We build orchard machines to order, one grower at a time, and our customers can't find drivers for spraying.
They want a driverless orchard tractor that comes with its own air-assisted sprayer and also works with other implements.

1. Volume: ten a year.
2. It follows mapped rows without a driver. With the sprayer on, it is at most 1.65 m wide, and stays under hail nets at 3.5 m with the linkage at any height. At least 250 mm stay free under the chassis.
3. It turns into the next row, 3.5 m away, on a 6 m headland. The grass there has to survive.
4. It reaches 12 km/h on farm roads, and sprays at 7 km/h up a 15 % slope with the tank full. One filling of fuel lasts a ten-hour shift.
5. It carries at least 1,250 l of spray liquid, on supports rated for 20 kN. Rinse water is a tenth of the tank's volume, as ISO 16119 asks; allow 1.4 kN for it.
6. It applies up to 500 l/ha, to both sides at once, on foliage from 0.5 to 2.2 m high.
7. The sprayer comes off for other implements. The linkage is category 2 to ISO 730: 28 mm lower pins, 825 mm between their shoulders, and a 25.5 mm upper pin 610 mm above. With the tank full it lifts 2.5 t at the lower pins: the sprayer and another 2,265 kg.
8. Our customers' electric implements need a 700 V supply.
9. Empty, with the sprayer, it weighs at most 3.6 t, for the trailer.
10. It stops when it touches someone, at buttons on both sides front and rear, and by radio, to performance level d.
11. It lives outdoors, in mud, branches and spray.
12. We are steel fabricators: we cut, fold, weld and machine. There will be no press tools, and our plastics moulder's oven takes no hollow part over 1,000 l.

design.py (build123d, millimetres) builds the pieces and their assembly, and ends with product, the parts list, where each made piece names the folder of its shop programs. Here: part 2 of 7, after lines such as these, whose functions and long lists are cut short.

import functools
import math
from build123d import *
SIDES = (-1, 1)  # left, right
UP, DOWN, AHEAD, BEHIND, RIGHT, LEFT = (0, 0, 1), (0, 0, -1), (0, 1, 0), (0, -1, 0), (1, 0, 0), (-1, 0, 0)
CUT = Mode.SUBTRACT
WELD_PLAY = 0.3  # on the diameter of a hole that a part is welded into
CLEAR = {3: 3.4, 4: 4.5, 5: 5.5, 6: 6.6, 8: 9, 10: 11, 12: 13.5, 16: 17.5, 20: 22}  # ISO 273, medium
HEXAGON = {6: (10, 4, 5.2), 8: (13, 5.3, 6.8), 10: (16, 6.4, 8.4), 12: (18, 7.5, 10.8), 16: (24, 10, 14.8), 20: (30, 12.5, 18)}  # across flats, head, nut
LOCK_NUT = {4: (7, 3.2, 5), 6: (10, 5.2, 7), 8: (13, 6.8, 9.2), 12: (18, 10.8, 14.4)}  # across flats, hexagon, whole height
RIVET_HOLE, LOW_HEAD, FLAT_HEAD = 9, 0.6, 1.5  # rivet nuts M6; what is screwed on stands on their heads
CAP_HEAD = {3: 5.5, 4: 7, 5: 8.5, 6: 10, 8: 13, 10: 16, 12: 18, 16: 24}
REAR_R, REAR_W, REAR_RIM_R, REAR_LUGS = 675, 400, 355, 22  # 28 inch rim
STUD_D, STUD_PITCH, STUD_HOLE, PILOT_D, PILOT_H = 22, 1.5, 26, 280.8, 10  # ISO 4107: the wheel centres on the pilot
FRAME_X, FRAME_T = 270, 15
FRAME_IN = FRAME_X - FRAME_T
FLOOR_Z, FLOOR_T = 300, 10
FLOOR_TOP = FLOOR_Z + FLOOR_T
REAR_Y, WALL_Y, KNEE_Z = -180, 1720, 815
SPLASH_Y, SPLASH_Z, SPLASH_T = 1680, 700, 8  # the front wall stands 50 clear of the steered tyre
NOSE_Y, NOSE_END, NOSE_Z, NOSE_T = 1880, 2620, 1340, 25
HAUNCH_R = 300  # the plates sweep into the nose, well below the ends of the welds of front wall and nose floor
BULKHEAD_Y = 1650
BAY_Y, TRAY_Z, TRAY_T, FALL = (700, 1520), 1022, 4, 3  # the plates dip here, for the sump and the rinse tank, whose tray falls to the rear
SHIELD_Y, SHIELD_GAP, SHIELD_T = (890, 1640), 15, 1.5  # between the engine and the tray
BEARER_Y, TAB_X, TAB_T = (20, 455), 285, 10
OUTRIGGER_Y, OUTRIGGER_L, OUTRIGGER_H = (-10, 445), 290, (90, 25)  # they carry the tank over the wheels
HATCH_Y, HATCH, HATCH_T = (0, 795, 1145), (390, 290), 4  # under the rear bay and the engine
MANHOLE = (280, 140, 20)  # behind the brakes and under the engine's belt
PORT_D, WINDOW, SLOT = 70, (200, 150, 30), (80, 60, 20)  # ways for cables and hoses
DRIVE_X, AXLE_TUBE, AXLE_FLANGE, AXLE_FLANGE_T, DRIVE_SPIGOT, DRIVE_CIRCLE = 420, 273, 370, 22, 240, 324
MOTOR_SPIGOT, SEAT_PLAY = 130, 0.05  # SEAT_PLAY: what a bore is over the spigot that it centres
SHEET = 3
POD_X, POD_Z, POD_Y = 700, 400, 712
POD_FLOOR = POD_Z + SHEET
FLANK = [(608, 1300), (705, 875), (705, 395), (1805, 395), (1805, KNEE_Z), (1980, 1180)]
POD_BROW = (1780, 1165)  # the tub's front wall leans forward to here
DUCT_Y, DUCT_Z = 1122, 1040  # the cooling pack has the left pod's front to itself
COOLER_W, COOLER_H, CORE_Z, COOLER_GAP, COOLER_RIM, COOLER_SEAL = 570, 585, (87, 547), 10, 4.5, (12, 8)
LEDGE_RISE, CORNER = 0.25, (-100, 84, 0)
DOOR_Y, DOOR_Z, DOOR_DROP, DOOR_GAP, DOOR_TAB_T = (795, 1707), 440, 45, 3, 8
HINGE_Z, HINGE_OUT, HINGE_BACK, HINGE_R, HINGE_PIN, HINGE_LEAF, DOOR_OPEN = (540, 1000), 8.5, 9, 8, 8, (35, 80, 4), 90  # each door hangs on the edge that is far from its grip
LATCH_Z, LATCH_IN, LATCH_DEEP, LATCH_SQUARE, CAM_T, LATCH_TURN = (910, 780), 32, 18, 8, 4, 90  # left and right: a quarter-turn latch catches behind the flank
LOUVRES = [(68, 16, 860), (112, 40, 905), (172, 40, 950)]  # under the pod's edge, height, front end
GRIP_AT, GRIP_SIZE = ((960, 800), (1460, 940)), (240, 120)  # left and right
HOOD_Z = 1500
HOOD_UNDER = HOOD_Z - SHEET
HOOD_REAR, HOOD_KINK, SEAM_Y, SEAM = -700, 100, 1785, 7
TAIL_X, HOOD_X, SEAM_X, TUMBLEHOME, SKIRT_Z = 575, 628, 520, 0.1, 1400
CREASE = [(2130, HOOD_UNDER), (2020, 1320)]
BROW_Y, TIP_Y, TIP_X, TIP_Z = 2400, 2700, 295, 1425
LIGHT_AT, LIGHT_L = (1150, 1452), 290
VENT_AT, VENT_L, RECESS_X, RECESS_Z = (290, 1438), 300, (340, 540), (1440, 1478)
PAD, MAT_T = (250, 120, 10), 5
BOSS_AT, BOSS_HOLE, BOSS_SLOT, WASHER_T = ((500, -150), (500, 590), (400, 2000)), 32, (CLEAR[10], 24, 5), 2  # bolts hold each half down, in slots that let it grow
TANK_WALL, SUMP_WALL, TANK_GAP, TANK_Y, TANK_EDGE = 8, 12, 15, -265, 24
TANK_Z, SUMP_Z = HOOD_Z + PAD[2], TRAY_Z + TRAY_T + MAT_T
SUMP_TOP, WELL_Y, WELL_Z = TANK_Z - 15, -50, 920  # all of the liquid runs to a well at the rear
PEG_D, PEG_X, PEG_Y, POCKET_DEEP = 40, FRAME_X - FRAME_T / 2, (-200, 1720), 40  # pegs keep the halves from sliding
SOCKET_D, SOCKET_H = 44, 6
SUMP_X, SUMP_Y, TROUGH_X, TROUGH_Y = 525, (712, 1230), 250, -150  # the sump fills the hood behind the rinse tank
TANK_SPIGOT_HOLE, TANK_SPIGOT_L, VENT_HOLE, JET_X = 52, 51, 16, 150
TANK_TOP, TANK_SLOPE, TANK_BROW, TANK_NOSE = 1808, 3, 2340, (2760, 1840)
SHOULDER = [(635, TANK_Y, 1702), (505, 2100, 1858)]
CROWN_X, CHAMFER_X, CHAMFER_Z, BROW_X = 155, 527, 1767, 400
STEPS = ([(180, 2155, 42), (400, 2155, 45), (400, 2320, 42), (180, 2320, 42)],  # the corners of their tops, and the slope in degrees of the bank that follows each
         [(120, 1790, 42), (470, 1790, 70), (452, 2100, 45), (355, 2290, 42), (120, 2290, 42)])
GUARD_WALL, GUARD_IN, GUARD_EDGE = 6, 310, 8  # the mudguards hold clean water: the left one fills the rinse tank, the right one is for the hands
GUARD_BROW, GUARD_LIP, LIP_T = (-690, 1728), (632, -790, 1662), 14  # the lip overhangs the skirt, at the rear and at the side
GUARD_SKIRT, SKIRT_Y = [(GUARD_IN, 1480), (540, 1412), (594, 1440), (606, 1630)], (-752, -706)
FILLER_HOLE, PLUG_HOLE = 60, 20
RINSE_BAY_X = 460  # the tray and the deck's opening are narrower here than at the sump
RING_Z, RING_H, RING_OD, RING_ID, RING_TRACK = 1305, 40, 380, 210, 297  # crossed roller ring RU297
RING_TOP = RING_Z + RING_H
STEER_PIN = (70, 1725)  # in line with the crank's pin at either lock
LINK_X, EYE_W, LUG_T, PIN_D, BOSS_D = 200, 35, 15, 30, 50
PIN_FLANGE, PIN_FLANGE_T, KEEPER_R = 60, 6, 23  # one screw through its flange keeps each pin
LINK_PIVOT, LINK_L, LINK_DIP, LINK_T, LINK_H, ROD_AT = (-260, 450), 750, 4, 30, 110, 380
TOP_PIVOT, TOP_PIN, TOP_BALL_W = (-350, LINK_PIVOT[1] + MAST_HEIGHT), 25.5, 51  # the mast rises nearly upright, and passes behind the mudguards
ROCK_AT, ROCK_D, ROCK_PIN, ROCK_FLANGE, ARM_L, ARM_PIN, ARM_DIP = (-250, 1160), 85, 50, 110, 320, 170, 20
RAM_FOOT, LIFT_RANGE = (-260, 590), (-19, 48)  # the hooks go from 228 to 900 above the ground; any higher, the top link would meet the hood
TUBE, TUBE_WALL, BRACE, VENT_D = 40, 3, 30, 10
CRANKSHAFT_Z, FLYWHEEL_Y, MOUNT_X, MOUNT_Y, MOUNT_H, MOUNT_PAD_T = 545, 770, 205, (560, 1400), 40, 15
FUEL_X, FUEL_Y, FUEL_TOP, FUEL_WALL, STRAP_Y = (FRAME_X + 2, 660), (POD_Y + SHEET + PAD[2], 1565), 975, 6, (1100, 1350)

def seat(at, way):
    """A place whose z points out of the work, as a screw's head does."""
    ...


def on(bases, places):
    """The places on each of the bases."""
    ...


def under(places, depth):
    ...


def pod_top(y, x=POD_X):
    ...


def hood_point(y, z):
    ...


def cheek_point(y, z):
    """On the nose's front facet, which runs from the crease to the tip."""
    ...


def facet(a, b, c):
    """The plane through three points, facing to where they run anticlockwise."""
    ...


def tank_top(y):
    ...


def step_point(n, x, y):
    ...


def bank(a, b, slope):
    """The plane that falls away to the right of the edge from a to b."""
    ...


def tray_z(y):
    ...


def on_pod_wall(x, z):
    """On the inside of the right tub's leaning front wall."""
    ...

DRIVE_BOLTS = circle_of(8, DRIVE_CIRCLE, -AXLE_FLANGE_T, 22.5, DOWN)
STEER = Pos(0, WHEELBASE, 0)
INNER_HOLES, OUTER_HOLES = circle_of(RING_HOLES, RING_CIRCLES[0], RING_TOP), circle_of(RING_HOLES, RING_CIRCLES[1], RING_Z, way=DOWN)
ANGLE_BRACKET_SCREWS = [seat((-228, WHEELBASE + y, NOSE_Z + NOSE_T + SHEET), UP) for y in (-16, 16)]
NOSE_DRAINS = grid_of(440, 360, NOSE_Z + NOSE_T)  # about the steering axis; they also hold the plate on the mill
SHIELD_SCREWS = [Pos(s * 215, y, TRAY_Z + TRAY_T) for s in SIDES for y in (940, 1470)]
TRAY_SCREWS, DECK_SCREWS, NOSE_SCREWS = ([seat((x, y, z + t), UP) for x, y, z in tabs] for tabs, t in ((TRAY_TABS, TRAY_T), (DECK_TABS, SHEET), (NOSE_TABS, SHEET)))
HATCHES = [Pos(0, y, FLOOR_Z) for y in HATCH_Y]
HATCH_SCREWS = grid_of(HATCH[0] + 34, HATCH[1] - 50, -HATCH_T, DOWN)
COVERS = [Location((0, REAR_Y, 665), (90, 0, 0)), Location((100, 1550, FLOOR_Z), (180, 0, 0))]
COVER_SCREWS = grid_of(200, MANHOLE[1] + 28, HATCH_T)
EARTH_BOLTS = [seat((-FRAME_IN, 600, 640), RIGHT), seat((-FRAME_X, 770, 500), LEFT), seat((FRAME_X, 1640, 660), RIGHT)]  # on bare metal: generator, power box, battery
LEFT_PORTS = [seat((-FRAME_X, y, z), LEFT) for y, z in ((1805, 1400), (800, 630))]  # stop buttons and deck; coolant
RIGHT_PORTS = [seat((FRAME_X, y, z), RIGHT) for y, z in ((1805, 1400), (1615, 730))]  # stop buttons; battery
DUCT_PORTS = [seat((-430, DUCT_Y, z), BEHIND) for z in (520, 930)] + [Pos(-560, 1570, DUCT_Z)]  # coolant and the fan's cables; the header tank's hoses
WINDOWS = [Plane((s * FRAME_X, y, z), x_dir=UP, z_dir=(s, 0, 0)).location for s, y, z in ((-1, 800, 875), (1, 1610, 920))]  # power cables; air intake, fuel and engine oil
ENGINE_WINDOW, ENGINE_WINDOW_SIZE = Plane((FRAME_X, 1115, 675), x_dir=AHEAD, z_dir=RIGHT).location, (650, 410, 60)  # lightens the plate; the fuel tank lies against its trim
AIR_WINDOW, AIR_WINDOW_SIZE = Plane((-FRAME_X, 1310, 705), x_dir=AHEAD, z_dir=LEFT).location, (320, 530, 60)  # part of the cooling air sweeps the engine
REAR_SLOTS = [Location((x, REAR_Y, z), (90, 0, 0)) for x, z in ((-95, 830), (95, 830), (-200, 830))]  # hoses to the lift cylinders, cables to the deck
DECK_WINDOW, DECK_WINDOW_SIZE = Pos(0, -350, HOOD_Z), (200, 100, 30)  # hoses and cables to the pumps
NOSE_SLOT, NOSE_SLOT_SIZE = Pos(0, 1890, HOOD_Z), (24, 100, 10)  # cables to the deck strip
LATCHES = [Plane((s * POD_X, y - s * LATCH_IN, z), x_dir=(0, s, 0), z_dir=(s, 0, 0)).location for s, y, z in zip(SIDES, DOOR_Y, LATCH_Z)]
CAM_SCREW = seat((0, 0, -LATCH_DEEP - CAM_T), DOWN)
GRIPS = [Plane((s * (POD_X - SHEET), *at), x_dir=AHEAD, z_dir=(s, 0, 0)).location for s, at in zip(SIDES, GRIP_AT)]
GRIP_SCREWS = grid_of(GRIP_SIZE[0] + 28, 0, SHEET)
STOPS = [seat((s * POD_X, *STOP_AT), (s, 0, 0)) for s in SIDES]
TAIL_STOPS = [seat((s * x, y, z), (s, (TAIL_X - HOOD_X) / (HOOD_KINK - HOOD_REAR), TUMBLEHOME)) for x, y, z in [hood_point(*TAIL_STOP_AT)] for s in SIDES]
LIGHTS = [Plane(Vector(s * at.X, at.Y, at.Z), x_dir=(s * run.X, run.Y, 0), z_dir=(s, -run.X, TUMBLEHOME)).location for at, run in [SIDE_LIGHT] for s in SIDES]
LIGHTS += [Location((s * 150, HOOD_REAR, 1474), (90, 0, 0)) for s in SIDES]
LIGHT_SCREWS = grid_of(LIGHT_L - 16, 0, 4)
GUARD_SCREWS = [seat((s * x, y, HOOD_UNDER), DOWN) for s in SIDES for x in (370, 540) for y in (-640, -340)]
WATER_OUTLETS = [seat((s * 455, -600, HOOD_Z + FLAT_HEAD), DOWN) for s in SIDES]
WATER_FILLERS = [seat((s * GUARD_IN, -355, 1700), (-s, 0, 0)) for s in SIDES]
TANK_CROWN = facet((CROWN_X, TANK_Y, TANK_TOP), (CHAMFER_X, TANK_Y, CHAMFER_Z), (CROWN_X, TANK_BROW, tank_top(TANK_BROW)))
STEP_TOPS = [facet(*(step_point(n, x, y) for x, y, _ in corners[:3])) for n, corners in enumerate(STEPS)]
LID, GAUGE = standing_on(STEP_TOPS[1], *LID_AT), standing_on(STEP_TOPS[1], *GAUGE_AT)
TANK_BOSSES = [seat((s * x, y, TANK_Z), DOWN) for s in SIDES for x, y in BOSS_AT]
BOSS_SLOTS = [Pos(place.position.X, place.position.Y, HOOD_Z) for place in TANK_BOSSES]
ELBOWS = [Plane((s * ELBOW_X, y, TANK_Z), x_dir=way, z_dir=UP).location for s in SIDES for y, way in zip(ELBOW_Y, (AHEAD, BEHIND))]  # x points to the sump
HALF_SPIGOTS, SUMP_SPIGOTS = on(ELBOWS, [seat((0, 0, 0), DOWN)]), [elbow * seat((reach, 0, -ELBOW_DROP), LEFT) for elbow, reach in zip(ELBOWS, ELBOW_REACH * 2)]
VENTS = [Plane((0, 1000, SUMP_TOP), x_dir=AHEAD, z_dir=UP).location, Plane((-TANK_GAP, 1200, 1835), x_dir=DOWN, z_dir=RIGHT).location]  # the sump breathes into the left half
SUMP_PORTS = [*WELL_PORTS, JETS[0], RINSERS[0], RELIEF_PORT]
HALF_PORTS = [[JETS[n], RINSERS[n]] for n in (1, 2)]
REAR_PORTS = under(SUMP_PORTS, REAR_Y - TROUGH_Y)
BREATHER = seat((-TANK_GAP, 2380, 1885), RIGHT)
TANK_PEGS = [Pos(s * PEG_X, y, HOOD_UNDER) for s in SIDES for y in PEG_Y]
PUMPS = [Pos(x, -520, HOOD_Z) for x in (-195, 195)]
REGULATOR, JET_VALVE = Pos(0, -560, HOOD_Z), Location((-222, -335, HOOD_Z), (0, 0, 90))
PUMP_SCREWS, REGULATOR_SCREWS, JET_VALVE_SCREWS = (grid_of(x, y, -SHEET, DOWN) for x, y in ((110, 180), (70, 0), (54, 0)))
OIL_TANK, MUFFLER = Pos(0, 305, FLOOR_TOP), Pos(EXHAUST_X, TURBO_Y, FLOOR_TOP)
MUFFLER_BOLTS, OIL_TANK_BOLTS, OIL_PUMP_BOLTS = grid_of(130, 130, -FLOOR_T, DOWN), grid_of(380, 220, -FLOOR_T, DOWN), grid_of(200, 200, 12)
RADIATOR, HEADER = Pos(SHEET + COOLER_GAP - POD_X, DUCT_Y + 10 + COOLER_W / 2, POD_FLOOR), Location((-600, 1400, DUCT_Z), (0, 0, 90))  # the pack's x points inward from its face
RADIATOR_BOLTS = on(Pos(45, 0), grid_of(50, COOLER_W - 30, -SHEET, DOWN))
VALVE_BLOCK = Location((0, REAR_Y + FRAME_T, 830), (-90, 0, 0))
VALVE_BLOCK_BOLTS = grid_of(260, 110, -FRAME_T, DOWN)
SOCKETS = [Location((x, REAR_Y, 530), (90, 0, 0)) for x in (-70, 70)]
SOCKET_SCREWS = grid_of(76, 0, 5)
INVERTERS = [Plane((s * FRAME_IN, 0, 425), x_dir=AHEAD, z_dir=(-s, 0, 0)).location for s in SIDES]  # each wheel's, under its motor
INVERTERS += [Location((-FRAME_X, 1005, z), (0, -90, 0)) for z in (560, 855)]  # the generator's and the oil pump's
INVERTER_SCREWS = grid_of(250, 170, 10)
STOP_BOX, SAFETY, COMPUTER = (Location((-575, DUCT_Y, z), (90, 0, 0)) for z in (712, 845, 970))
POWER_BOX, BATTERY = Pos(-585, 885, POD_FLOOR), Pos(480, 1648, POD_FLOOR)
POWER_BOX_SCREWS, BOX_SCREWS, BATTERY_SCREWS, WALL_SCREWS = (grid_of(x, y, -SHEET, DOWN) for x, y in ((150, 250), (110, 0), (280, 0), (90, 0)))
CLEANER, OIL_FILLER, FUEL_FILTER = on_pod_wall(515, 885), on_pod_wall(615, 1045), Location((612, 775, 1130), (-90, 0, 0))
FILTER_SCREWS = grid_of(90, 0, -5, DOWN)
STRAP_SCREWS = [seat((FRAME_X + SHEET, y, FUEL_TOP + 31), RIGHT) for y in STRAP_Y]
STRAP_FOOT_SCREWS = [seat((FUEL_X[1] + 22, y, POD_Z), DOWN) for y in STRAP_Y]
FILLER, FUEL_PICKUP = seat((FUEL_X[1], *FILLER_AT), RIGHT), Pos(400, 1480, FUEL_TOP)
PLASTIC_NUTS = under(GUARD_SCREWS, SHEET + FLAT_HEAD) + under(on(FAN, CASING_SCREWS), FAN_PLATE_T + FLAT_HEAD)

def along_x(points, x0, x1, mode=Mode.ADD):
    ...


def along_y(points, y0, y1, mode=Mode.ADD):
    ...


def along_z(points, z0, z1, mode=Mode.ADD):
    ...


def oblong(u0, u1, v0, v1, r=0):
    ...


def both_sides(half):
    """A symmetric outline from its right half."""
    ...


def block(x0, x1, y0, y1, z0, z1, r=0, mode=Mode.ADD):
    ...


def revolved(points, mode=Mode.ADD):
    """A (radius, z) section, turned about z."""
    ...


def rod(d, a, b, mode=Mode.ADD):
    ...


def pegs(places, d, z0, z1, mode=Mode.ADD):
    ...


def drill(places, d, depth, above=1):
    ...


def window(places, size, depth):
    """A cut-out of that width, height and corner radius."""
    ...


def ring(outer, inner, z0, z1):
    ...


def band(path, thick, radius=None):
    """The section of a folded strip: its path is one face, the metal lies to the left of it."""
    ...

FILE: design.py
def folded(thick, *panels):
    """A folded sheet. Each panel lists its corners anticlockwise from outside, and bends off the first earlier panel along whose edge it lies."""
    radius = 1.5 * thick
    panels = [[Vector(p) for p in panel] for panel in panels]
    normals = [sum((a.cross(b) for a, b in zip(p, p[1:] + p[:1])), Vector()).normalized() for p in panels]
    edges = [[(a, (b - a).normalized()) for a, b in zip(p, p[1:] + p[:1])] for p in panels]
    setbacks, bends = [[0] * len(p) for p in panels], []
    for j in range(1, len(panels)):
        i, m, n = next((i, m, n) for i in range(j) for m, (a, u) in enumerate(edges[i]) for n, (b, v) in enumerate(edges[j]) if u.dot(v) < -0.999999 and (b - a).cross(u).length < 1e-4)
        angle, convex = normals[i].get_angle(normals[j]), normals[i].cross(normals[j]).dot(edges[i][m][1]) > 0
        setbacks[i][m] = setbacks[j][n] = (radius + thick * convex) * math.tan(math.radians(angle / 2))
        bends.append((i, m, j, n, angle, convex))
    flats = []
    for lines, normal, back in zip(edges, normals, setbacks):
        lines = [(a + normal.cross(u) * s, u) for (a, u), s in zip(lines, back)]
        flats.append([a + u * ((b - a).cross(v).dot(normal) / u.cross(v).dot(normal)) for (a, u), (b, v) in zip(lines[-1:] + lines, lines)])
        extrude(Face(Wire.make_polygon(flats[-1])), thick, dir=-normal)
    for i, m, j, n, angle, convex in bends:
        start, way = flats[i][m], edges[i][m][1]
        runs = sorted((p - start).dot(way) for p in (start, flats[i][(m + 1) % len(flats[i])], flats[j][n], flats[j][(n + 1) % len(flats[j])]))
        a, b, down = start + way * runs[1], start + way * runs[2], -normals[i] * thick
        centre = start + normals[i] * (-radius - thick if convex else radius)
        revolve(Face(Wire.make_polygon([a, b, b + down, a + down])), Axis(centre, way if convex else -way), angle)


def pan(thick, x, y0, y1, deep, place):
    """A sheet with four flanges. Below the bends they widen, and meet edge to edge at the corners."""
    gap, ear = 2.5 * thick + 1, thick + 0.3
    corners = [Vector(-x, y0), Vector(x, y0), Vector(x, y1), Vector(-x, y1)]
    panels = [corners]
    for a, b in zip(corners, corners[1:] + corners[:1]):
        way, steps = (b - a).normalized(), ((gap, 0), (gap, gap), (ear, gap), (ear, deep))
        panels.append([b - way * gap] + [a + way * u - Vector(0, 0, z) for u, z in steps] + [b - way * u - Vector(0, 0, z) for u, z in steps[:0:-1]])
    folded(thick, *[[(place * Pos(p)).position for p in panel] for panel in panels])


def lever(*eyes):
    """A sketch of a flat lever along u, round at both ends; each eye is (u, radius)."""
    (a, r), (b, q) = eyes
    with BuildSketch(mode=Mode.PRIVATE) as shape:
        lean = math.asin((r - q) / (b - a))
        Polygon(*[(u + d * math.sin(lean), s * d * math.cos(lean)) for u, d, s in ((a, r, -1), (b, q, -1), (b, q, 1), (a, r, 1))], align=None)
        for u, d in eyes:
            with Locations((u, 0)):
                Circle(d)
    return shape.sketch


def square_tube(length, w=TUBE, h=TUBE, wall=TUBE_WALL):
    block(-w / 2, w / 2, -h / 2, h / 2, 0, length, 2 * wall)
    block(wall - w / 2, w / 2 - wall, wall - h / 2, h / 2 - wall, 0, length, wall, CUT)


def trim(planes, inset):
    for plane in planes:
        split(bisect_by=plane.offset(-inset), keep=Keep.BOTTOM)


def seen_from(base, places):
    return on(base.inverse(), places)


def mirrored(piece):
    with BuildPart() as other:
        add(piece)
        mirror(about=Plane.YZ, mode=Mode.REPLACE)
    return other.part


# Standard parts

def hexagon_of(flats):
    return [(flats / math.sqrt(3) * math.cos(k * math.pi / 3), flats / math.sqrt(3) * math.sin(k * math.pi / 3)) for k in range(6)]


def hexagon(flats, z0, z1):
    along_z(hexagon_of(flats), z0, z1)


@functools.cache
def hex_bolt(d, length):  # ISO 4017
    with BuildPart() as bolt:
        hexagon(HEXAGON[d][0], 0, HEXAGON[d][1])
        rod(d, (0, 0, 0), (0, 0, -length))
    return bolt.part


@functools.cache
def nut(d):  # ISO 4032
    with BuildPart() as body:
        hexagon(HEXAGON[d][0], 0, HEXAGON[d][2])
        Hole(d / 2)
    return body.part


@functools.cache
def lock_nut(d):  # ISO 7040
    flats, high, whole = LOCK_NUT[d]
    with BuildPart() as body:
        hexagon(flats, 0, high)
        revolved([(0, high), (0.47 * flats, high), (0.4 * flats, whole), (0, whole)])
        Hole(d / 2)
    return body.part


def wheel_fastener(shank):
    """A flanged wheel nut to DIN 74361, or with a shank the bolt that has its head."""
    with BuildPart() as body:
        revolved([(0, 0), (23, 0), (23, 4), (16, 9), (0, 9)])
        hexagon(32, 0, 27)
        if shank:
            rod(STUD_D, (0, 0, 0), (0, 0, -shank))
        else:
            Hole(STUD_D / 2)
    return body.part


def plain_ring(outer, bore, thick):
    with BuildPart() as body:
        ring(outer, bore, 0, thick)
    return body.part


def worm_clamp(d):  # DIN 3017
    with BuildPart() as clamp:
        ring(d + 1.6, d, -5, 5)
        block(-12, 12, d / 2 + 0.2, d / 2 + 8, -5, 5)
    return clamp.part


def rivet_nut(head_d, head, length, closed=0):
    """As sold; setting folds its neck behind the wall. A closed one goes on beyond its thread, to a floor."""
    r, end = RIVET_HOLE / 2 - 0.05, head - length
    foot = [(r, end - closed), (0, end - closed), (0, end - closed + 1), (3.2, end - closed + 1), (3.2, end)] if closed else [(r, end)]
    with BuildPart() as body:
        revolved([(3.6, head), (head_d / 2, head), (head_d / 2, 0), (r, 0), *foot, (3, end), (3, end + 6.5), (3.6, end + 6.5)])
    return body.part


def grommet(d, panel):
    with BuildPart() as rubber:
        revolved([(d / 2 - 2.5, 2), (d / 2 + 2.5, 2), (d / 2 + 2.5, 0), (d / 2, 0), (d / 2, -panel), (d / 2 + 2.5, -panel), (d / 2 + 2.5, -panel - 2), (d / 2 - 2.5, -panel - 2)])
    return rubber.part


def edge_trim(size, panel):
    """A rubber channel round a cut-out."""
    w, h, r = size
    with BuildPart() as rubber:
        for grow, z0, z1, mode in ((2.5, 0, 2, Mode.ADD), (0, -panel, 0, Mode.ADD), (2.5, -panel - 2, -panel, Mode.ADD), (-2.5, -panel - 2, 2, CUT)):
            block(-w / 2 - grow, w / 2 + grow, -h / 2 - grow, h / 2 + grow, z0, z1, r + grow, mode)
    return rubber.part


@functools.cache
def cap_screw(d, length):  # ISO 4762
    with BuildPart() as screw:
        revolved([(0, -length), (d / 2, -length), (d / 2, 0), (CAP_HEAD[d] / 2, 0), (CAP_HEAD[d] / 2, d), (0, d)])
        with BuildSketch(Plane.XY.offset(d)):
            RegularPolygon(0.4 * d, 6, major_radius=False)
        extrude(amount=-d / 2, mode=CUT)
    return screw.part


@functools.cache
def button_screw(d, length, head=1.75, high=0.55):  # ISO 7380; its dome is drawn in flats
    with BuildPart() as screw:
        with BuildSketch():
            RegularPolygon(head * d / 2, 16)
        extrude(amount=high * d, taper=35)
        rod(d, (0, 0, 0), (0, 0, -length))
    return screw.part


def tapping_screw(d, length):  # ISO 7049
    return button_screw(d, length, 1.9, 0.72)


def spring_clip(pin_d):  # DIN 11024
    wire_d, length = 6, 118
    grip, loop, bend, y = (pin_d + wire_d) / 2, 2.4 * wire_d, 2 * wire_d, 3.2 * wire_d
    x = math.sqrt((grip + bend) ** 2 - y ** 2)
    back = -x - math.sqrt((bend + loop) ** 2 - (y - loop) ** 2)
    f, g, tip = loop / (loop + bend), grip / (grip + bend), length + back - loop - wire_d / 2
    with BuildPart() as clip:
        with BuildLine() as wire:
            Line((tip, 0), (back, 0))
            eye = TangentArc((back, 0), (back - f * (x + back), loop + f * (y - loop)), tangent=(-1, 0))
            dip = TangentArc(eye @ 1, (-g * x, g * y), tangent=eye % 1)
            hug = TangentArc(dip @ 1, (g * x, g * y), tangent=dip % 1)
            TangentArc(hug @ 1, (x + 0.77 * bend, y - 0.64 * bend), tangent=hug % 1)
        with BuildSketch(Plane((tip, 0, 0), z_dir=LEFT)):
            RegularPolygon(wire_d / 2, 8)  # round wire
        sweep(path=wire.line)
    return clip.part


def taper_bearing(bore, outer, width, inner):
    """One ring of a taper roller bearing, the outer ring's back on z = 0. The rollers go with the inner ring, and are drawn as one with it"""
    roller, lean = (outer - bore) / 4.4, math.radians(14)
    pitch, slope, reach = (bore + outer) / 4 + 1, math.tan(lean), roller / 2 / math.cos(lean)

    def track(z, off):
        return pitch + (z - width / 2) * slope + off, z

    with BuildPart() as race:
        if inner:
            revolved([(bore / 2, 0.1 * width), track(0.1 * width, -reach), track(0.15 * width, reach), track(0.75 * width, reach), track(width, -0.3 * reach), (bore / 2, width)])
        else:
            revolved([track(0, reach + 0.04), (outer / 2, 0), (outer / 2, 0.8 * width), track(0.8 * width, reach + 0.04)])
    return race.part


# Chassis

def side_plate():
    """What both frame plates have, from x = 0 to the right."""
    along_x([(REAR_Y, FLOOR_Z), (WALL_Y, FLOOR_Z), (WALL_Y, KNEE_Z, 60), (NOSE_Y, NOSE_Z, HAUNCH_R), (NOSE_END, NOSE_Z), (NOSE_END, 1428), (BROW_Y - 20, HOOD_UNDER),
             (BAY_Y[1], HOOD_UNDER), (BAY_Y[1], tray_z(BAY_Y[1]), 10), (BAY_Y[0], TRAY_Z, 10), (BAY_Y[0], HOOD_UNDER), (-330, HOOD_UNDER), (-330, 1090, 60), (REAR_Y, 960, 60)], 0, FRAME_T)
    drill([seat((FRAME_T, 0, REAR_R), RIGHT)], DRIVE_SPIGOT + 10, FRAME_T)
    drill([seat((FRAME_T, *ROCK_AT), RIGHT)], ROCK_FLANGE + WELD_PLAY, FRAME_T)


def make_left_frame_plate():
    here = Pos(-FRAME_X, 0, 0)
    with BuildPart() as plate:
        side_plate()
        window(seen_from(here, WINDOWS[:1]), WINDOW, FRAME_T)
        drill(seen_from(here, LEFT_PORTS), PORT_D, FRAME_T)
        window(seen_from(here, [AIR_WINDOW]), AIR_WINDOW_SIZE, FRAME_T)
        drill(seen_from(here, on(INVERTERS[:1] + INVERTERS[2:], INVERTER_SCREWS) + EARTH_BOLTS[:2]), 8, 30)
    return plate.part


def make_right_frame_plate():
    here = Pos(FRAME_IN, 0, 0)
    with BuildPart() as plate:
        side_plate()
        window(seen_from(here, [ENGINE_WINDOW]), ENGINE_WINDOW_SIZE, FRAME_T)
        window(seen_from(here, WINDOWS[1:]), WINDOW, FRAME_T)
        drill(seen_from(here, RIGHT_PORTS), PORT_D, FRAME_T)
        drill(seen_from(here, STRAP_SCREWS), 6, 30)
        drill(seen_from(here, on(INVERTERS[1], INVERTER_SCREWS) + EARTH_BOLTS[2:]), 8, 30)
    return plate.part


def make_floor():
    with BuildPart() as floor:
        block(-FRAME_IN, FRAME_IN, REAR_Y + FRAME_T, SPLASH_Y - SPLASH_T, FLOOR_Z, FLOOR_TOP)
        window(under(HATCHES, -FLOOR_T), (*HATCH, 30), FLOOR_T)
        window(COVERS[1:], MANHOLE, FLOOR_T)
        drill(on(HATCHES, HATCH_SCREWS) + on(COVERS[1], COVER_SCREWS), 8, HATCH_T + FLOOR_T)
        drill(on(MUFFLER, MUFFLER_BOLTS) + on(OIL_TANK, OIL_TANK_BOLTS), CLEAR[8], FLOOR_T)
        drill([MUFFLER], 80, FLOOR_T)  # tail pipe
    return floor.part


def make_belly_hatch():
    """Comes off for the engine's drain plug, filter and starter, and for the hydraulic filter. Cooling air leaves by its slots."""
    x, y = HATCH[0] / 2 + 32, HATCH[1] / 2 + 20
    with BuildPart() as hatch:
        block(-x, x, -y, y, -HATCH_T, 0, 20)
        window([Pos(0, 40 * k) for k in range(-3, 4)], (340, 30, 12), HATCH_T)
        drill(HATCH_SCREWS, CLEAR[8], HATCH_T)
    return hatch.part


def make_service_cover():
    x, y = MANHOLE[0] / 2 + 23, MANHOLE[1] / 2 + 26
    with BuildPart() as cover:
        block(-x, x, -y, y, 0, HATCH_T, 20)
        drill(COVER_SCREWS, CLEAR[8], HATCH_T)
    return cover.part


def make_rear_plate():
    with BuildPart() as plate:
        block(-FRAME_IN, FRAME_IN, REAR_Y, REAR_Y + FRAME_T, FLOOR_Z, HOOD_UNDER)
        drill(on(VALVE_BLOCK, VALVE_BLOCK_BOLTS), CLEAR[8], FRAME_T)
        drill(SOCKETS, 52, FRAME_T)
        drill(on(SOCKETS, SOCKET_SCREWS), 6, 30)
        drill(REAR_PORTS, PORT_D, FRAME_T)
        window(REAR_SLOTS, SLOT, FRAME_T)
        window(COVERS[:1], MANHOLE, FRAME_T)
        drill(on(COVERS[0], COVER_SCREWS), 8, HATCH_T + FRAME_T)
    return plate.part


def make_front_wall():
    with BuildPart() as wall:
        along_x(band([(SPLASH_Y, FLOOR_Z), (SPLASH_Y, SPLASH_Z), (NOSE_Y, NOSE_Z)], SPLASH_T, 20), -FRAME_IN, FRAME_IN)
    return wall.part


def make_nose_floor(milled=True):
    """The slewing ring's recess is milled in the welded frame."""
    with BuildPart() as floor:
        block(-FRAME_IN, FRAME_IN, NOSE_Y + 10, NOSE_END, NOSE_Z, NOSE_Z + NOSE_T)
        drill([STEER * Pos(0, 0, NOSE_Z + NOSE_T)], RING_TRACK + 13, NOSE_T)
        drill(on(STEER, OUTER_HOLES), 12, NOSE_Z + NOSE_T - RING_Z)
        drill(ANGLE_BRACKET_SCREWS, 6, 30)
        drill(on(STEER, NOSE_DRAINS), CLEAR[6], NOSE_T)
        if milled:
            pegs([STEER], RING_OD + SEAT_PLAY, NOSE_Z, RING_TOP, CUT)
    return floor.part


def make_nose_wall():
    with BuildPart() as wall:
        block(-FRAME_IN, FRAME_IN, NOSE_END - FRAME_T, NOSE_END, NOSE_Z + NOSE_T, 1425)
    return wall.part


def make_bulkhead():
    with BuildPart() as wall:
        along_y(both_sides([(150, 1270, 30), (150, 1100), (FRAME_IN, 1100), (FRAME_IN, HOOD_UNDER)]), BULKHEAD_Y, BULKHEAD_Y + FRAME_T)
    return wall.part


def make_steering_lug():
    x, y = STEER_PIN
    with BuildPart() as lug:
        block(-FRAME_IN, FRAME_IN, BULKHEAD_Y + FRAME_T, y + 30, -LUG_T / 2, LUG_T / 2)
        drill([Pos(x, y, LUG_T / 2)], PIN_D, LUG_T)
        drill([Pos(x - KEEPER_R, y, LUG_T / 2)], 6, LUG_T)
    return lug.part


def make_tray_bearer():
    with BuildPart() as bearer:
        block(-FRAME_IN, FRAME_IN, 0, FRAME_T, -45, 0)
    return bearer.part


def make_tank_peg():
    with BuildPart() as peg:
        rod(PEG_D, (0, 0, 0), (0, 0, TANK_Z + POCKET_DEEP - 5 - HOOD_UNDER))
    return peg.part


def make_outrigger():
    root, tip = OUTRIGGER_H
    with BuildPart() as rib:
        along_y([(0, 0), (0, -root), (OUTRIGGER_L, -tip, 10), (OUTRIGGER_L, 0)], -TAB_T / 2, TAB_T / 2)
    return rib.part


def make_frame_tab():
    with BuildPart() as tab:
        along_z([(FRAME_X - TAB_X, -35), (15, -35, 10), (15, 35, 10), (FRAME_X - TAB_X, 35)], -TAB_T, 0)
        Hole(4)
    return tab.part


def make_mount_pad():
    with BuildPart() as pad:
        block(-40, 40, -40, 40, -MOUNT_PAD_T, 0, 10)
        Hole(6)
    return pad.part


def make_axle_tube():
    with BuildPart() as tube:
        ring(AXLE_TUBE, AXLE_TUBE - 16, FRAME_X - DRIVE_X, -AXLE_FLANGE_T)
    return tube.part


def make_axle_flange(stock=0):
    """Its face and bore are milled in the welded frame."""
    with BuildPart() as flange:
        ring(AXLE_FLANGE, DRIVE_SPIGOT + SEAT_PLAY - 2 * stock, -AXLE_FLANGE_T, stock)
        drill(DRIVE_BOLTS, CLEAR[16], AXLE_FLANGE_T + stock)
    return flange.part

def make_link_lug():
    with BuildPart() as lug:
        along_x([(REAR_Y, 350), (LINK_PIVOT[0] - 48, 405, 40), (LINK_PIVOT[0] - 48, 500, 100), (RAM_FOOT[0] - 30, RAM_FOOT[1] + 30, 28), (REAR_Y, RAM_FOOT[1] + 30)], -LUG_T / 2, LUG_T / 2)
        drill([seat((LUG_T / 2, *p), RIGHT) for p in (LINK_PIVOT, RAM_FOOT)], PIN_D, LUG_T)
        drill([seat((LUG_T / 2, y + KEEPER_R, z), RIGHT) for y, z in (LINK_PIVOT, RAM_FOOT)], 6, LUG_T)
    return lug.part


def make_ram_lug():
    y, z = RAM_FOOT
    with BuildPart() as lug:
        along_x([(REAR_Y, 480), (y - 30, z - 30, 28), (y - 30, z + 30, 28), (REAR_Y, z + 30)], -LUG_T / 2, LUG_T / 2)
        drill([seat((LUG_T / 2, y, z), RIGHT)], PIN_D, LUG_T)
        drill([seat((LUG_T / 2, y + KEEPER_R, z), RIGHT)], 6, LUG_T)
    return lug.part


def make_pivot_lug():
    y, z = LINK_PIVOT
    with BuildPart() as lug:
        along_x([(REAR_Y, 350), (y - 40, z - 35, 36), (y - 40, z + 40, 36), (REAR_Y, z + 40)], -LUG_T / 2, LUG_T / 2)
        drill([seat((LUG_T / 2, y, z), RIGHT)], PIN_D, LUG_T)
    return lug.part


def make_top_lug():
    y, z = TOP_PIVOT
    with BuildPart() as lug:
        along_x([(REAR_Y, 900), (y - 38, z - 30, 30), (y - 38, z + 38, 30), (REAR_Y, z + 50)], -LUG_T / 2, LUG_T / 2)
        drill([seat((LUG_T / 2, y, z), RIGHT)], TOP_PIN, LUG_T)
    return lug.part


def tray(z0, z1, *holes):
    with BuildPart() as plate:
        along_z(both_sides([(FRAME_IN - 6, WELL_Y + 20, 10), (FRAME_IN - 6, BAY_Y[0] + 12, 10), (SUMP_X - 15, BAY_Y[0] + 12, 20), (SUMP_X - 15, SUMP_Y[1], 20),
                            (RINSE_BAY_X - 15, SUMP_Y[1], 10), (RINSE_BAY_X - 15, BAY_Y[1] - 12, 20), (FRAME_IN - 6, BAY_Y[1] - 12, 10), (FRAME_IN - 6, BULKHEAD_Y - 25, 20)]), z0, z1)
        for places, d in zip((TRAY_SCREWS, SHIELD_SCREWS), holes):
            drill(places, d, TRAY_T, MAT_T)
    return plate.part


def make_tank_tray():
    return tray(TRAY_Z, TRAY_Z + TRAY_T, CLEAR[8], CLEAR[6])


def make_sump_mat():
    return tray(TRAY_Z + TRAY_T, SUMP_Z, 24, 24)


def make_heat_shield():
    """Bright sheet over manifold and turbocharger, with air on both sides."""
    top = TRAY_Z - SHIELD_GAP
    with BuildPart() as shield:
        block(10 - FRAME_IN, FRAME_IN - 10, *SHIELD_Y, top - SHIELD_T, top, 20)
        drill(SHIELD_SCREWS, CLEAR[6], 30)
    return shield.part


def make_shield_spacer():
    return plain_ring(14, 8, SHIELD_GAP)


# Side pods

def tub():
    along_x(band([(FLANK[0][0] + 10, 1280), (POD_Y, 880), (POD_Y, POD_Z), (WALL_Y, POD_Z), (WALL_Y, KNEE_Z), POD_BROW], SHEET), FRAME_X, POD_X - SHEET)


def make_right_tub():
    with BuildPart() as pod:
        tub()
        drill(STRAP_FOOT_SCREWS, CLEAR[6], SHEET)
        drill(on(BATTERY, BATTERY_SCREWS) + on([CLEANER, OIL_FILLER], WALL_SCREWS), CLEAR[8], SHEET)
    return pod.part


def make_left_tub():
    with BuildPart() as pod:
        tub()
        mirror(about=Plane.YZ, mode=Mode.REPLACE)
        drill(on(POWER_BOX, POWER_BOX_SCREWS) + on(RADIATOR, RADIATOR_BOLTS), CLEAR[8], SHEET)
        window([RADIATOR * Pos(285, 36 * k) for k in range(-7, 8)], (220, 26, 10), SHEET)  # warm air leaves downward
    return pod.part


def make_cooler_duct():
    """A wall and a roof keep the warm air from the electronics and the sump."""
    front = on_pod_wall(0, DUCT_Z - SHEET).position.Y - 0.2
    with BuildPart() as duct:
        along_x(band([(front, DUCT_Z), (DUCT_Y, DUCT_Z), (DUCT_Y, POD_FLOOR)], SHEET), 2 * SHEET - POD_X, -FRAME_X)
        drill(on([COMPUTER, SAFETY, STOP_BOX, HEADER], BOX_SCREWS), CLEAR[6], SHEET)
        drill(DUCT_PORTS, PORT_D, SHEET)
    return duct.part


def door_outline(gap):
    y0, y1 = DOOR_Y[0] + gap, DOOR_Y[1] - gap
    return [(y0, DOOR_Z + gap, 20 - gap), (y1, DOOR_Z + gap, 20 - gap), (y1, pod_top(y1) - DOOR_DROP - gap, 20 - gap), (y0, pod_top(y0) - DOOR_DROP - gap, 20 - gap)]


def louvre(y0, y1, drop, high, rake):
    return [(y0, pod_top(y0) - drop, 3), (y0 + high / 4, pod_top(y0 + high / 4) - drop - high, 3), (y1 + rake * high, pod_top(y1 + rake * high) - drop - high, 3), (y1, pod_top(y1) - drop, 3)]


def make_right_flank():
    with BuildPart() as flank:
        ledge = [(POD_X, FLANK[0][0]), (POD_X, FLANK[-1][0]), (490, 1960), (575, FLANK[0][0])]
        folded(SHEET, [(POD_X, y, z) for y, z in FLANK], [(x, y, pod_top(y, x)) for x, y in ledge])
        along_x(door_outline(0), POD_X - SHEET, POD_X, CUT)
        for drop, high, _ in LOUVRES:
            along_x(louvre(FLANK[0][0] + 35 + drop / 4, DOOR_Y[0] - 15, drop, high, 0), POD_X - SHEET, POD_X, CUT)
        drill(STOPS[1:2], 22.3, SHEET)
    return flank.part


def make_left_flank():
    return mirrored(make_right_flank())


def make_right_corner():
    low, knee, top = (Vector(POD_X - SHEET, y, z) for y, z in FLANK[3:])
    with BuildPart() as corner:
        folded(SHEET, [low, knee, knee + CORNER, low + CORNER], [knee, top, top + CORNER, knee + CORNER])
    return corner.part


def make_left_corner():
    return mirrored(make_right_corner())


def make_door_tab():
    """The door shuts against it."""
    with BuildPart() as tab:
        along_x(oblong(-20, 20, -14, 40, 6), -DOOR_TAB_T / 2, DOOR_TAB_T / 2)
    return tab.part


def make_hinge_knuckle():
    """The half on the flank: two knuckles, and a nose on each that stops the door."""
    wide, high, thick = HINGE_LEAF
    with BuildPart() as half:
        block(-HINGE_OUT, thick - HINGE_OUT, -wide, -HINGE_R - 1, -high / 2, high / 2)
        for z0, z1 in ((-high / 2, -high / 4), (high / 4, high / 2)):
            block(-HINGE_OUT, thick - HINGE_OUT, -wide, -3, z0, z1)
            block(0, 2 * HINGE_R, thick - HINGE_OUT, HINGE_OUT - thick, z0, z1)
            rod(2 * HINGE_R, (0, 0, z0), (0, 0, z1))
        rod(HINGE_PIN, (0, 0, -high / 2), (0, 0, high / 2), CUT)
    return half.part


def make_hinge_pin():
    r, top = HINGE_PIN / 2, HINGE_LEAF[1] / 2
    with BuildPart() as pin:
        revolved([(0, -top), (r - 1, -top), (r, 2 - top), (r, top), (r + 2, top), (r + 2, top + 3), (0, top + 3)])
    return pin.part


def make_hinge_leaf():
    wide, high, thick = HINGE_LEAF
    end = high / 4 - 0.1
    with BuildPart() as half:
        block(-HINGE_OUT, thick - HINGE_OUT, HINGE_R + 1, wide, -high / 2, high / 2)
        block(-HINGE_OUT, thick - HINGE_OUT, 3, wide, -end, end)
        rod(2 * HINGE_R, (0, 0, -end), (0, 0, end))
        rod(HINGE_PIN + 0.1, (0, 0, -end), (0, 0, end), CUT)
    return half.part


def make_latch_housing():
    with BuildPart() as housing:
        revolved([(6.05, 0.1 - LATCH_DEEP), (11, 0.1 - LATCH_DEEP), (11, 0), (14, 0), (14, 4, -1), (6.05, 4)])
    return housing.part


def make_latch_handle():
    with BuildPart() as handle:
        revolved([(0, -LATCH_DEEP), (6, -LATCH_DEEP), (6, 4.1), (11, 4.1), (11, 24, -2), (0, 24)])
        along_y([(-38, 16, -2), (38, 16, -2), (38, 22, -2), (-38, 22, -2)], -6, 6)
        block(-LATCH_SQUARE / 2, LATCH_SQUARE / 2, -LATCH_SQUARE / 2, LATCH_SQUARE / 2, 0.5 - LATCH_DEEP - CAM_T, -LATCH_DEEP)
        drill([CAM_SCREW], 6, 14, 0)
    return handle.part


def make_latch_nut():
    with BuildPart() as nut:
        hexagon(27, -SHEET - 5, -SHEET)
        rod(22, (0, 0, -SHEET - 5), (0, 0, -SHEET), CUT)
    return nut.part


def make_latch_cam():
    """A ramp on each edge of its tip draws the door in."""
    low, face, square = -LATCH_DEEP, -SHEET - 0.2, LATCH_SQUARE / 2 + 0.05
    with BuildPart() as cam:
        along_y([(-10, low - CAM_T), (20, low - CAM_T), (28, face - CAM_T), (40, face - CAM_T), (40, face), (25, face), (17, low), (-10, low)], -9, 9)
        for s in SIDES:
            along_x([(s * 2, face), (s * 9, face), (s * 9, face - 3.2)], 20, 40, CUT)
        block(-square, square, -square, square, low - CAM_T, low, mode=CUT)
    return cam.part


def door(n):
    along_x(door_outline(DOOR_GAP), POD_X - SHEET, POD_X)
    for drop, high, end in LOUVRES:
        along_x(louvre(DOOR_Y[0] + 18, end - 0.6 * high, drop, high, 0.6), POD_X - SHEET, POD_X, CUT)
    if not n:
        mirror(about=Plane.YZ, mode=Mode.REPLACE)
    window(under([GRIPS[n]], -SHEET), (*GRIP_SIZE, 6), SHEET)
    drill(on(GRIPS[n], GRIP_SCREWS), CLEAR[4], SHEET)
    drill([LATCHES[n]], 22.5, SHEET)


def make_right_door():
    with BuildPart() as panel:
        door(1)
        drill([FILLER], 92, 0, POD_X - FUEL_X[1])
    return panel.part


def make_left_door():
    """The cooling air comes in by its grille"""
    high = (CORE_Z[1] - CORE_Z[0]) / 3
    with BuildPart() as panel:
        door(0)
        with Locations(*[RADIATOR * Pos(-COOLER_GAP, 14 * k, CORE_Z[0] + high * (row + 0.5)) for k in range(-18, 19) for row in range(3)]):
            Box(4 * SHEET, 10, high - 8, mode=CUT)
    return panel.part


def make_door_grip():
    x, y = GRIP_SIZE[0] / 2, GRIP_SIZE[1] / 2
    with BuildPart() as grip:
        block(-x - 24, x + 24, -y - 8, y + 8, -12, 0, 8)
        block(-x - 3, x + 3, -y - 3, y + 3, -22, -12, 8)
        block(-x, x, -y, y, -19, 0, 6, CUT)
        drill(GRIP_SCREWS, 3.2, SHEET + 12)
    return grip.part


def make_filter_bracket():
    x, y, z = FUEL_FILTER.position
    with BuildPart() as bracket:
        along_y([(x - 70, z - 30, 10), (POD_X - SHEET, z - 55), (POD_X - SHEET, z + 55), (x - 70, z + 30, 10)], y - 5, y)
        drill(on(FUEL_FILTER, FILTER_SCREWS), CLEAR[8], 5)
    return bracket.part


def make_stop_button():
    with BuildPart() as body:
        revolved([(0, -47), (10, -47), (10, -13), (11, -13), (11, 0), (14.75, 0), (14.75, 11), (9, 11), (9, 2), (0, 2)])
    return body.part


def make_stop_head():
    with BuildPart() as head:
        revolved([(0, 2), (9, 2), (9, 20), (20, 20), (20, 31), (17, 36), (11, 39), (0, 39)])
    return head.part


def make_stop_nut():
    with BuildPart() as fixing:
        ring(29, 22, -SHEET - 6, -SHEET)
    return fixing.part


# Hood

def make_deck():
    edge = [(hood_point(y, HOOD_UNDER).X, y) for y in (HOOD_REAR, HOOD_KINK, SEAM_Y)]
    with BuildPart() as deck:
        along_z(both_sides(edge), HOOD_UNDER, HOOD_Z)
        along_z(both_sides([(TROUGH_X + 6, TROUGH_Y - 10, 10), (TROUGH_X + 6, SUMP_Y[0] - 14, 20), (SUMP_X + 8, SUMP_Y[0] - 14, 10), (SUMP_X + 8, SUMP_Y[1] + 8, 10),
                            (RINSE_BAY_X + 8, SUMP_Y[1] + 8, 10), (RINSE_BAY_X + 8, BAY_Y[1] - 4, 10)]), HOOD_UNDER, HOOD_Z, CUT)
        window(on(ELBOWS, [Pos(60, 0, HOOD_Z - TANK_Z)]), (220, 100, 30), SHEET)
        drill(WATER_OUTLETS, PORT_D, 0, 2 * SHEET)
        window([DECK_WINDOW], DECK_WINDOW_SIZE, SHEET)
        drill(under(TANK_PEGS, -SHEET), PEG_D + 10, SHEET)
        drill(DECK_SCREWS + on(PUMPS, PUMP_SCREWS) + on(REGULATOR, REGULATOR_SCREWS) + on(JET_VALVE, JET_VALVE_SCREWS), CLEAR[8], SHEET)
        drill(GUARD_SCREWS, CLEAR[6], SHEET)
        window([slot for slot in BOSS_SLOTS if slot.position.Y < SEAM_Y], BOSS_SLOT, SHEET)
    return deck.part


def skirt_z(y):
    """The hood's lower edge, 3 above the pod's ledge."""
    z = pod_top(y)
    return pod_top(y, hood_point(y, z + 40).X - SHEET) + 3


def make_right_hood_side():
    rear, step = HOOD_REAR + SHEET, FLANK[0][0]
    with BuildPart() as side:
        folded(SHEET, [hood_point(*p) for p in ((HOOD_KINK, SKIRT_Z), (step, skirt_z(step)), (SEAM_Y, skirt_z(SEAM_Y)), (SEAM_Y, HOOD_UNDER), (HOOD_KINK, HOOD_UNDER))],
               [hood_point(*p) for p in ((rear, SKIRT_Z), (HOOD_KINK, SKIRT_Z), (HOOD_KINK, HOOD_UNDER), (rear, HOOD_UNDER))])
        drill(on(LIGHTS[1], LIGHT_SCREWS), CLEAR[4], 10)
        drill(LIGHTS[1:2], 10, 10)
        drill(TAIL_STOPS[1:], 22.3, SHEET + 1)
        run = hood_point(SEAM_Y, SKIRT_Z) - hood_point(HOOD_KINK, SKIRT_Z)
        vent = Plane(hood_point(*VENT_AT), x_dir=run, z_dir=run.cross(Vector(-TUMBLEHOME, 0, 1))).location
        with Locations(*[vent * Pos(0, 12 * k) for k in range(-3, 4)]):
            Box(VENT_L, 7, 20, mode=CUT)
    return side.part


def make_left_hood_side():
    return mirrored(make_right_hood_side())


def make_fascia():
    with BuildPart() as fascia:
        along_y(both_sides([(290, 1450, 10), (330, SKIRT_Z + 20, 10), (500, SKIRT_Z + 20, 10), (540, SKIRT_Z, 10), *((hood_point(HOOD_REAR, z).X, z) for z in (SKIRT_Z, HOOD_UNDER))]), HOOD_REAR, HOOD_REAR + SHEET)
        for s in SIDES:
            along_y(oblong(*sorted(s * x for x in RECESS_X), *RECESS_Z, 4), HOOD_REAR, HOOD_REAR + SHEET, CUT)
        drill(on(LIGHTS[2:], LIGHT_SCREWS), CLEAR[4], 10)
        drill(LIGHTS[2:], 10, 10)
    return fascia.part


def make_tank_stop():
    with BuildPart() as stop:
        along_y(both_sides([(GUARD_IN - 8, HOOD_Z), (GUARD_IN - 8, 1770, 20)]), TANK_Y - SHEET, TANK_Y)
        along_y(oblong(-12, 12, 1660, 1750, 10), TANK_Y - SHEET, TANK_Y, CUT)
        for s in SIDES:  # the halves come down with their nozzles in
            along_y(oblong(s * JET_X - 35, s * JET_X + 35, HOOD_Z + 32, 1800, 20), TANK_Y - SHEET, TANK_Y, CUT)
    return stop.part


def make_nose_top():
    start, foot = SEAM_Y + SEAM, CREASE[1][1]
    brow, tip = (cheek_point(BROW_Y, HOOD_UNDER).X, BROW_Y, HOOD_Z), (TIP_X, TIP_Y, TIP_Z)
    flat = [(hood_point(y, HOOD_UNDER).X, y, HOOD_Z) for y in (start, CREASE[0][0])] + [brow]
    with BuildPart() as top:
        folded(SHEET, both_sides(flat), both_sides([brow, tip]), both_sides([tip, (cheek_point(TIP_Y, foot).X, TIP_Y, foot)]))
        drill(NOSE_SCREWS, CLEAR[8], SHEET)
        window([NOSE_SLOT], NOSE_SLOT_SIZE, SHEET)
        window([slot for slot in BOSS_SLOTS if slot.position.Y > SEAM_Y], BOSS_SLOT, SHEET)
    return top.part


def make_right_cheek():
    start, end, foot = SEAM_Y + SEAM, TIP_Y - SHEET, CREASE[1][1]
    fall = (HOOD_Z - TIP_Z) / (TIP_Y - BROW_Y)
    with BuildPart() as cheek:
        folded(SHEET, [hood_point(*p) for p in ((start, skirt_z(start)), (1955, skirt_z(1955)), CREASE[1], CREASE[0], (start, HOOD_UNDER))],
               [cheek_point(*p) for p in (CREASE[1], (end, foot), (end, TIP_Z - 9), (end - 6, HOOD_UNDER - fall * (end - 5 - BROW_Y)), (BROW_Y - 1, HOOD_UNDER), CREASE[0])])
    return cheek.part


def make_left_cheek():
    return mirrored(make_right_cheek())


def make_light_strip():
    with BuildPart() as light:
        block(-LIGHT_L / 2, LIGHT_L / 2, -9, 9, 0, 4, 4)
        for k in range(-4, 5):
            block(28 * k - 12, 28 * k + 12, -7, 7, 4, 9)
        drill(LIGHT_SCREWS, CLEAR[4], 4)
    return light.part


@functools.cache
def mudguard_body(inset=0):
    """A faceted roof on a narrower body, whose skirt hangs behind the fascia."""
    (x, y, z), front, floor, edge = GUARD_LIP, TANK_Y - 6, HOOD_Z + FLAT_HEAD, GUARD_EDGE - inset
    ridge, brow = Vector(CHAMFER_X, front, CHAMFER_Z), Vector(CHAMFER_X, *GUARD_BROW)
    eave, lip = Vector(x, front, SHOULDER[0][2]), Vector(GUARD_LIP)
    drop, (rear, back) = Vector(0, 0, -LIP_T), SKIRT_Y
    with BuildPart(mode=Mode.PRIVATE) as roof:
        block(GUARD_IN + inset, x - inset, y + inset, front - inset, 1560 + inset, 1850)
        trim([facet(ridge, (CROWN_X, front, TANK_TOP), brow), facet(eave, ridge, lip), facet(brow, (0, *GUARD_BROW), lip),
              bank(Vector(0, y, z) + drop, lip + drop, 135), bank(lip + drop, eave + drop, 124)], inset)
        fillet(roof.edges(), edge)
    with BuildPart() as body:
        along_x([(front - inset, floor + inset), (front - inset, 1700 - inset), (rear + inset, 1655 - inset), (rear + inset, SKIRT_Z), (back - inset, SKIRT_Z), (back - inset, floor + inset, 3 + inset)], GUARD_IN + inset, x)
        trim([facet((a[0], 0, a[1]), (a[0], 1, a[1]), (b[0], 0, b[1])) for a, b in zip(GUARD_SKIRT, GUARD_SKIRT[1:])], inset)
        fillet([e for e in body.edges() if sharp(e, body.part)], edge)
        add(roof.part)
    return body.part


def make_right_mudguard():
    with BuildPart() as guard:
        add(mudguard_body())
        add(mudguard_body(GUARD_WALL), mode=CUT)
        drill(PLASTIC_NUTS[4:8], RIVET_HOLE, GUARD_WALL + 1)
        drill(WATER_OUTLETS[1:], SOCKET_D, GUARD_WALL + 1)
        drill(WATER_FILLERS[1:], FILLER_HOLE, GUARD_WALL + 1)
    return guard.part


def make_left_mudguard():
    return mirrored(make_right_mudguard())


# Spray tank and what stands on it

@functools.cache
def tank_body(side, inset=0):
    """One half as a closed body, with the step at its front; with an inset, the room in it."""
    (rear, front), n = SHOULDER, side > 0
    brow, rim = (0, TANK_BROW, tank_top(TANK_BROW)), [(step_point(n, x, y), slope) for x, y, slope in STEPS[n]]
    walls = [facet(rear, (*rear[:2], 0), front), facet(front, (*front[:2], 0), (BROW_X, TANK_BROW, 0))]
    with BuildPart(mode=Mode.PRIVATE) as step:
        block(2 * TANK_EDGE, 700, TANK_Y, TANK_NOSE[0], 1800, 2100)
        trim([STEP_TOPS[n], *(bank(a, b, slope) for (a, slope), (b, _) in zip(rim, rim[1:] + rim[:1])), *walls], TANK_EDGE)
        offset(amount=TANK_EDGE - inset)
    with BuildPart() as body:
        block(TANK_GAP + inset, 700, TANK_Y + inset, TANK_NOSE[0] - inset, TANK_Z + inset, 2100)
        trim([facet((0, TANK_Y, TANK_TOP), (100, TANK_Y, TANK_TOP), brow), TANK_CROWN, facet((CHAMFER_X, TANK_Y, CHAMFER_Z), rear, front), facet(brow, (100, *brow[1:]), (0, *TANK_NOSE)), *walls], inset)
        fillet(body.edges(), TANK_EDGE - inset)
        before, half = set(body.edges()), PEG_D / 2 + 2 + inset
        for y, growth in zip(PEG_Y, (0, 12)):  # the front pocket is long, for the tank grows in the sun
            with BuildPart(mode=Mode.PRIVATE) as pocket:
                block(PEG_X - half, PEG_X + half, y - half - growth, y + half + growth, HOOD_Z, TANK_Z + POCKET_DEEP + inset, half - 4)
                fillet(pocket.edges().group_by(Axis.Z)[-1], 6 + inset)
            add(pocket.part, mode=CUT)
        fillet([e for e in body.edges() if e not in before and sharp(e, body.part)], 14 - inset)
        add(step.part)
        if side < 0:
            mirror(about=Plane.YZ, mode=Mode.REPLACE)
    return body.part


def sharp(edge, solid):
    spot = edge.position_at(0.5)
    a, b = (face.normal_at(spot) for face in solid.faces() if any(edge.is_same(e) for e in face.edges()))
    return a.dot(b) < 0.9999


def make_right_tank():
    with BuildPart() as tank:
        add(tank_body(1))
        add(tank_body(1, TANK_WALL), mode=CUT)
        drill([LID], 80, 20)
        drill([GAUGE, *HALF_PORTS[1]], SOCKET_D, 20)
        drill(HALF_SPIGOTS[2:], TANK_SPIGOT_HOLE, 20)
        drill(TANK_BOSSES[3:], BOSS_HOLE, 20)
    return tank.part


def make_left_tank():
    with BuildPart() as tank:
        add(tank_body(-1))
        add(tank_body(-1, TANK_WALL), mode=CUT)
        drill(HALF_PORTS[0], SOCKET_D, 20)
        drill(HALF_SPIGOTS[:2], TANK_SPIGOT_HOLE, 20)
        drill(VENTS[1:], VENT_HOLE, 20)
        drill([BREATHER], 32, 20)
        drill(TANK_BOSSES[:3], BOSS_HOLE, 20)
    return tank.part


@functools.cache
def sump_body(inset=0):
    step, corner, far = SUMP_Y[0] + inset, TANK_EDGE + 6 - inset, SUMP_Y[1] + 10
    well, rise = WELL_Y - inset, (SUMP_Z - TRAY_Z + inset) / math.cos(math.radians(FALL))
    with BuildPart() as body:
        along_z(both_sides([(TROUGH_X - inset, TROUGH_Y + inset, corner), (TROUGH_X - inset, step, 10 + inset), (SUMP_X - inset, step, corner), (SUMP_X - inset, SUMP_Y[1] - inset, corner)]), WELL_Z - 10, SUMP_TOP - inset)
        along_x([(TROUGH_Y - 10, WELL_Z + inset), (well, WELL_Z + inset, corner), (well, tray_z(well) + rise, 10 + inset), (far, tray_z(far) + rise), (far, HOOD_Z), (TROUGH_Y - 10, HOOD_Z)], -POD_X, POD_X, Mode.INTERSECT)
        fillet([e for e in body.edges() if sharp(e, body.part)], TANK_EDGE - inset)
    return body.part


def make_sump():
    with BuildPart() as sump:
        add(sump_body())
        add(sump_body(SUMP_WALL), mode=CUT)
        drill(SUMP_SPIGOTS, TANK_SPIGOT_HOLE, 20)
        drill(VENTS[:1], VENT_HOLE, 20)
        drill(SUMP_PORTS, SOCKET_D, 20)
    return sump.part
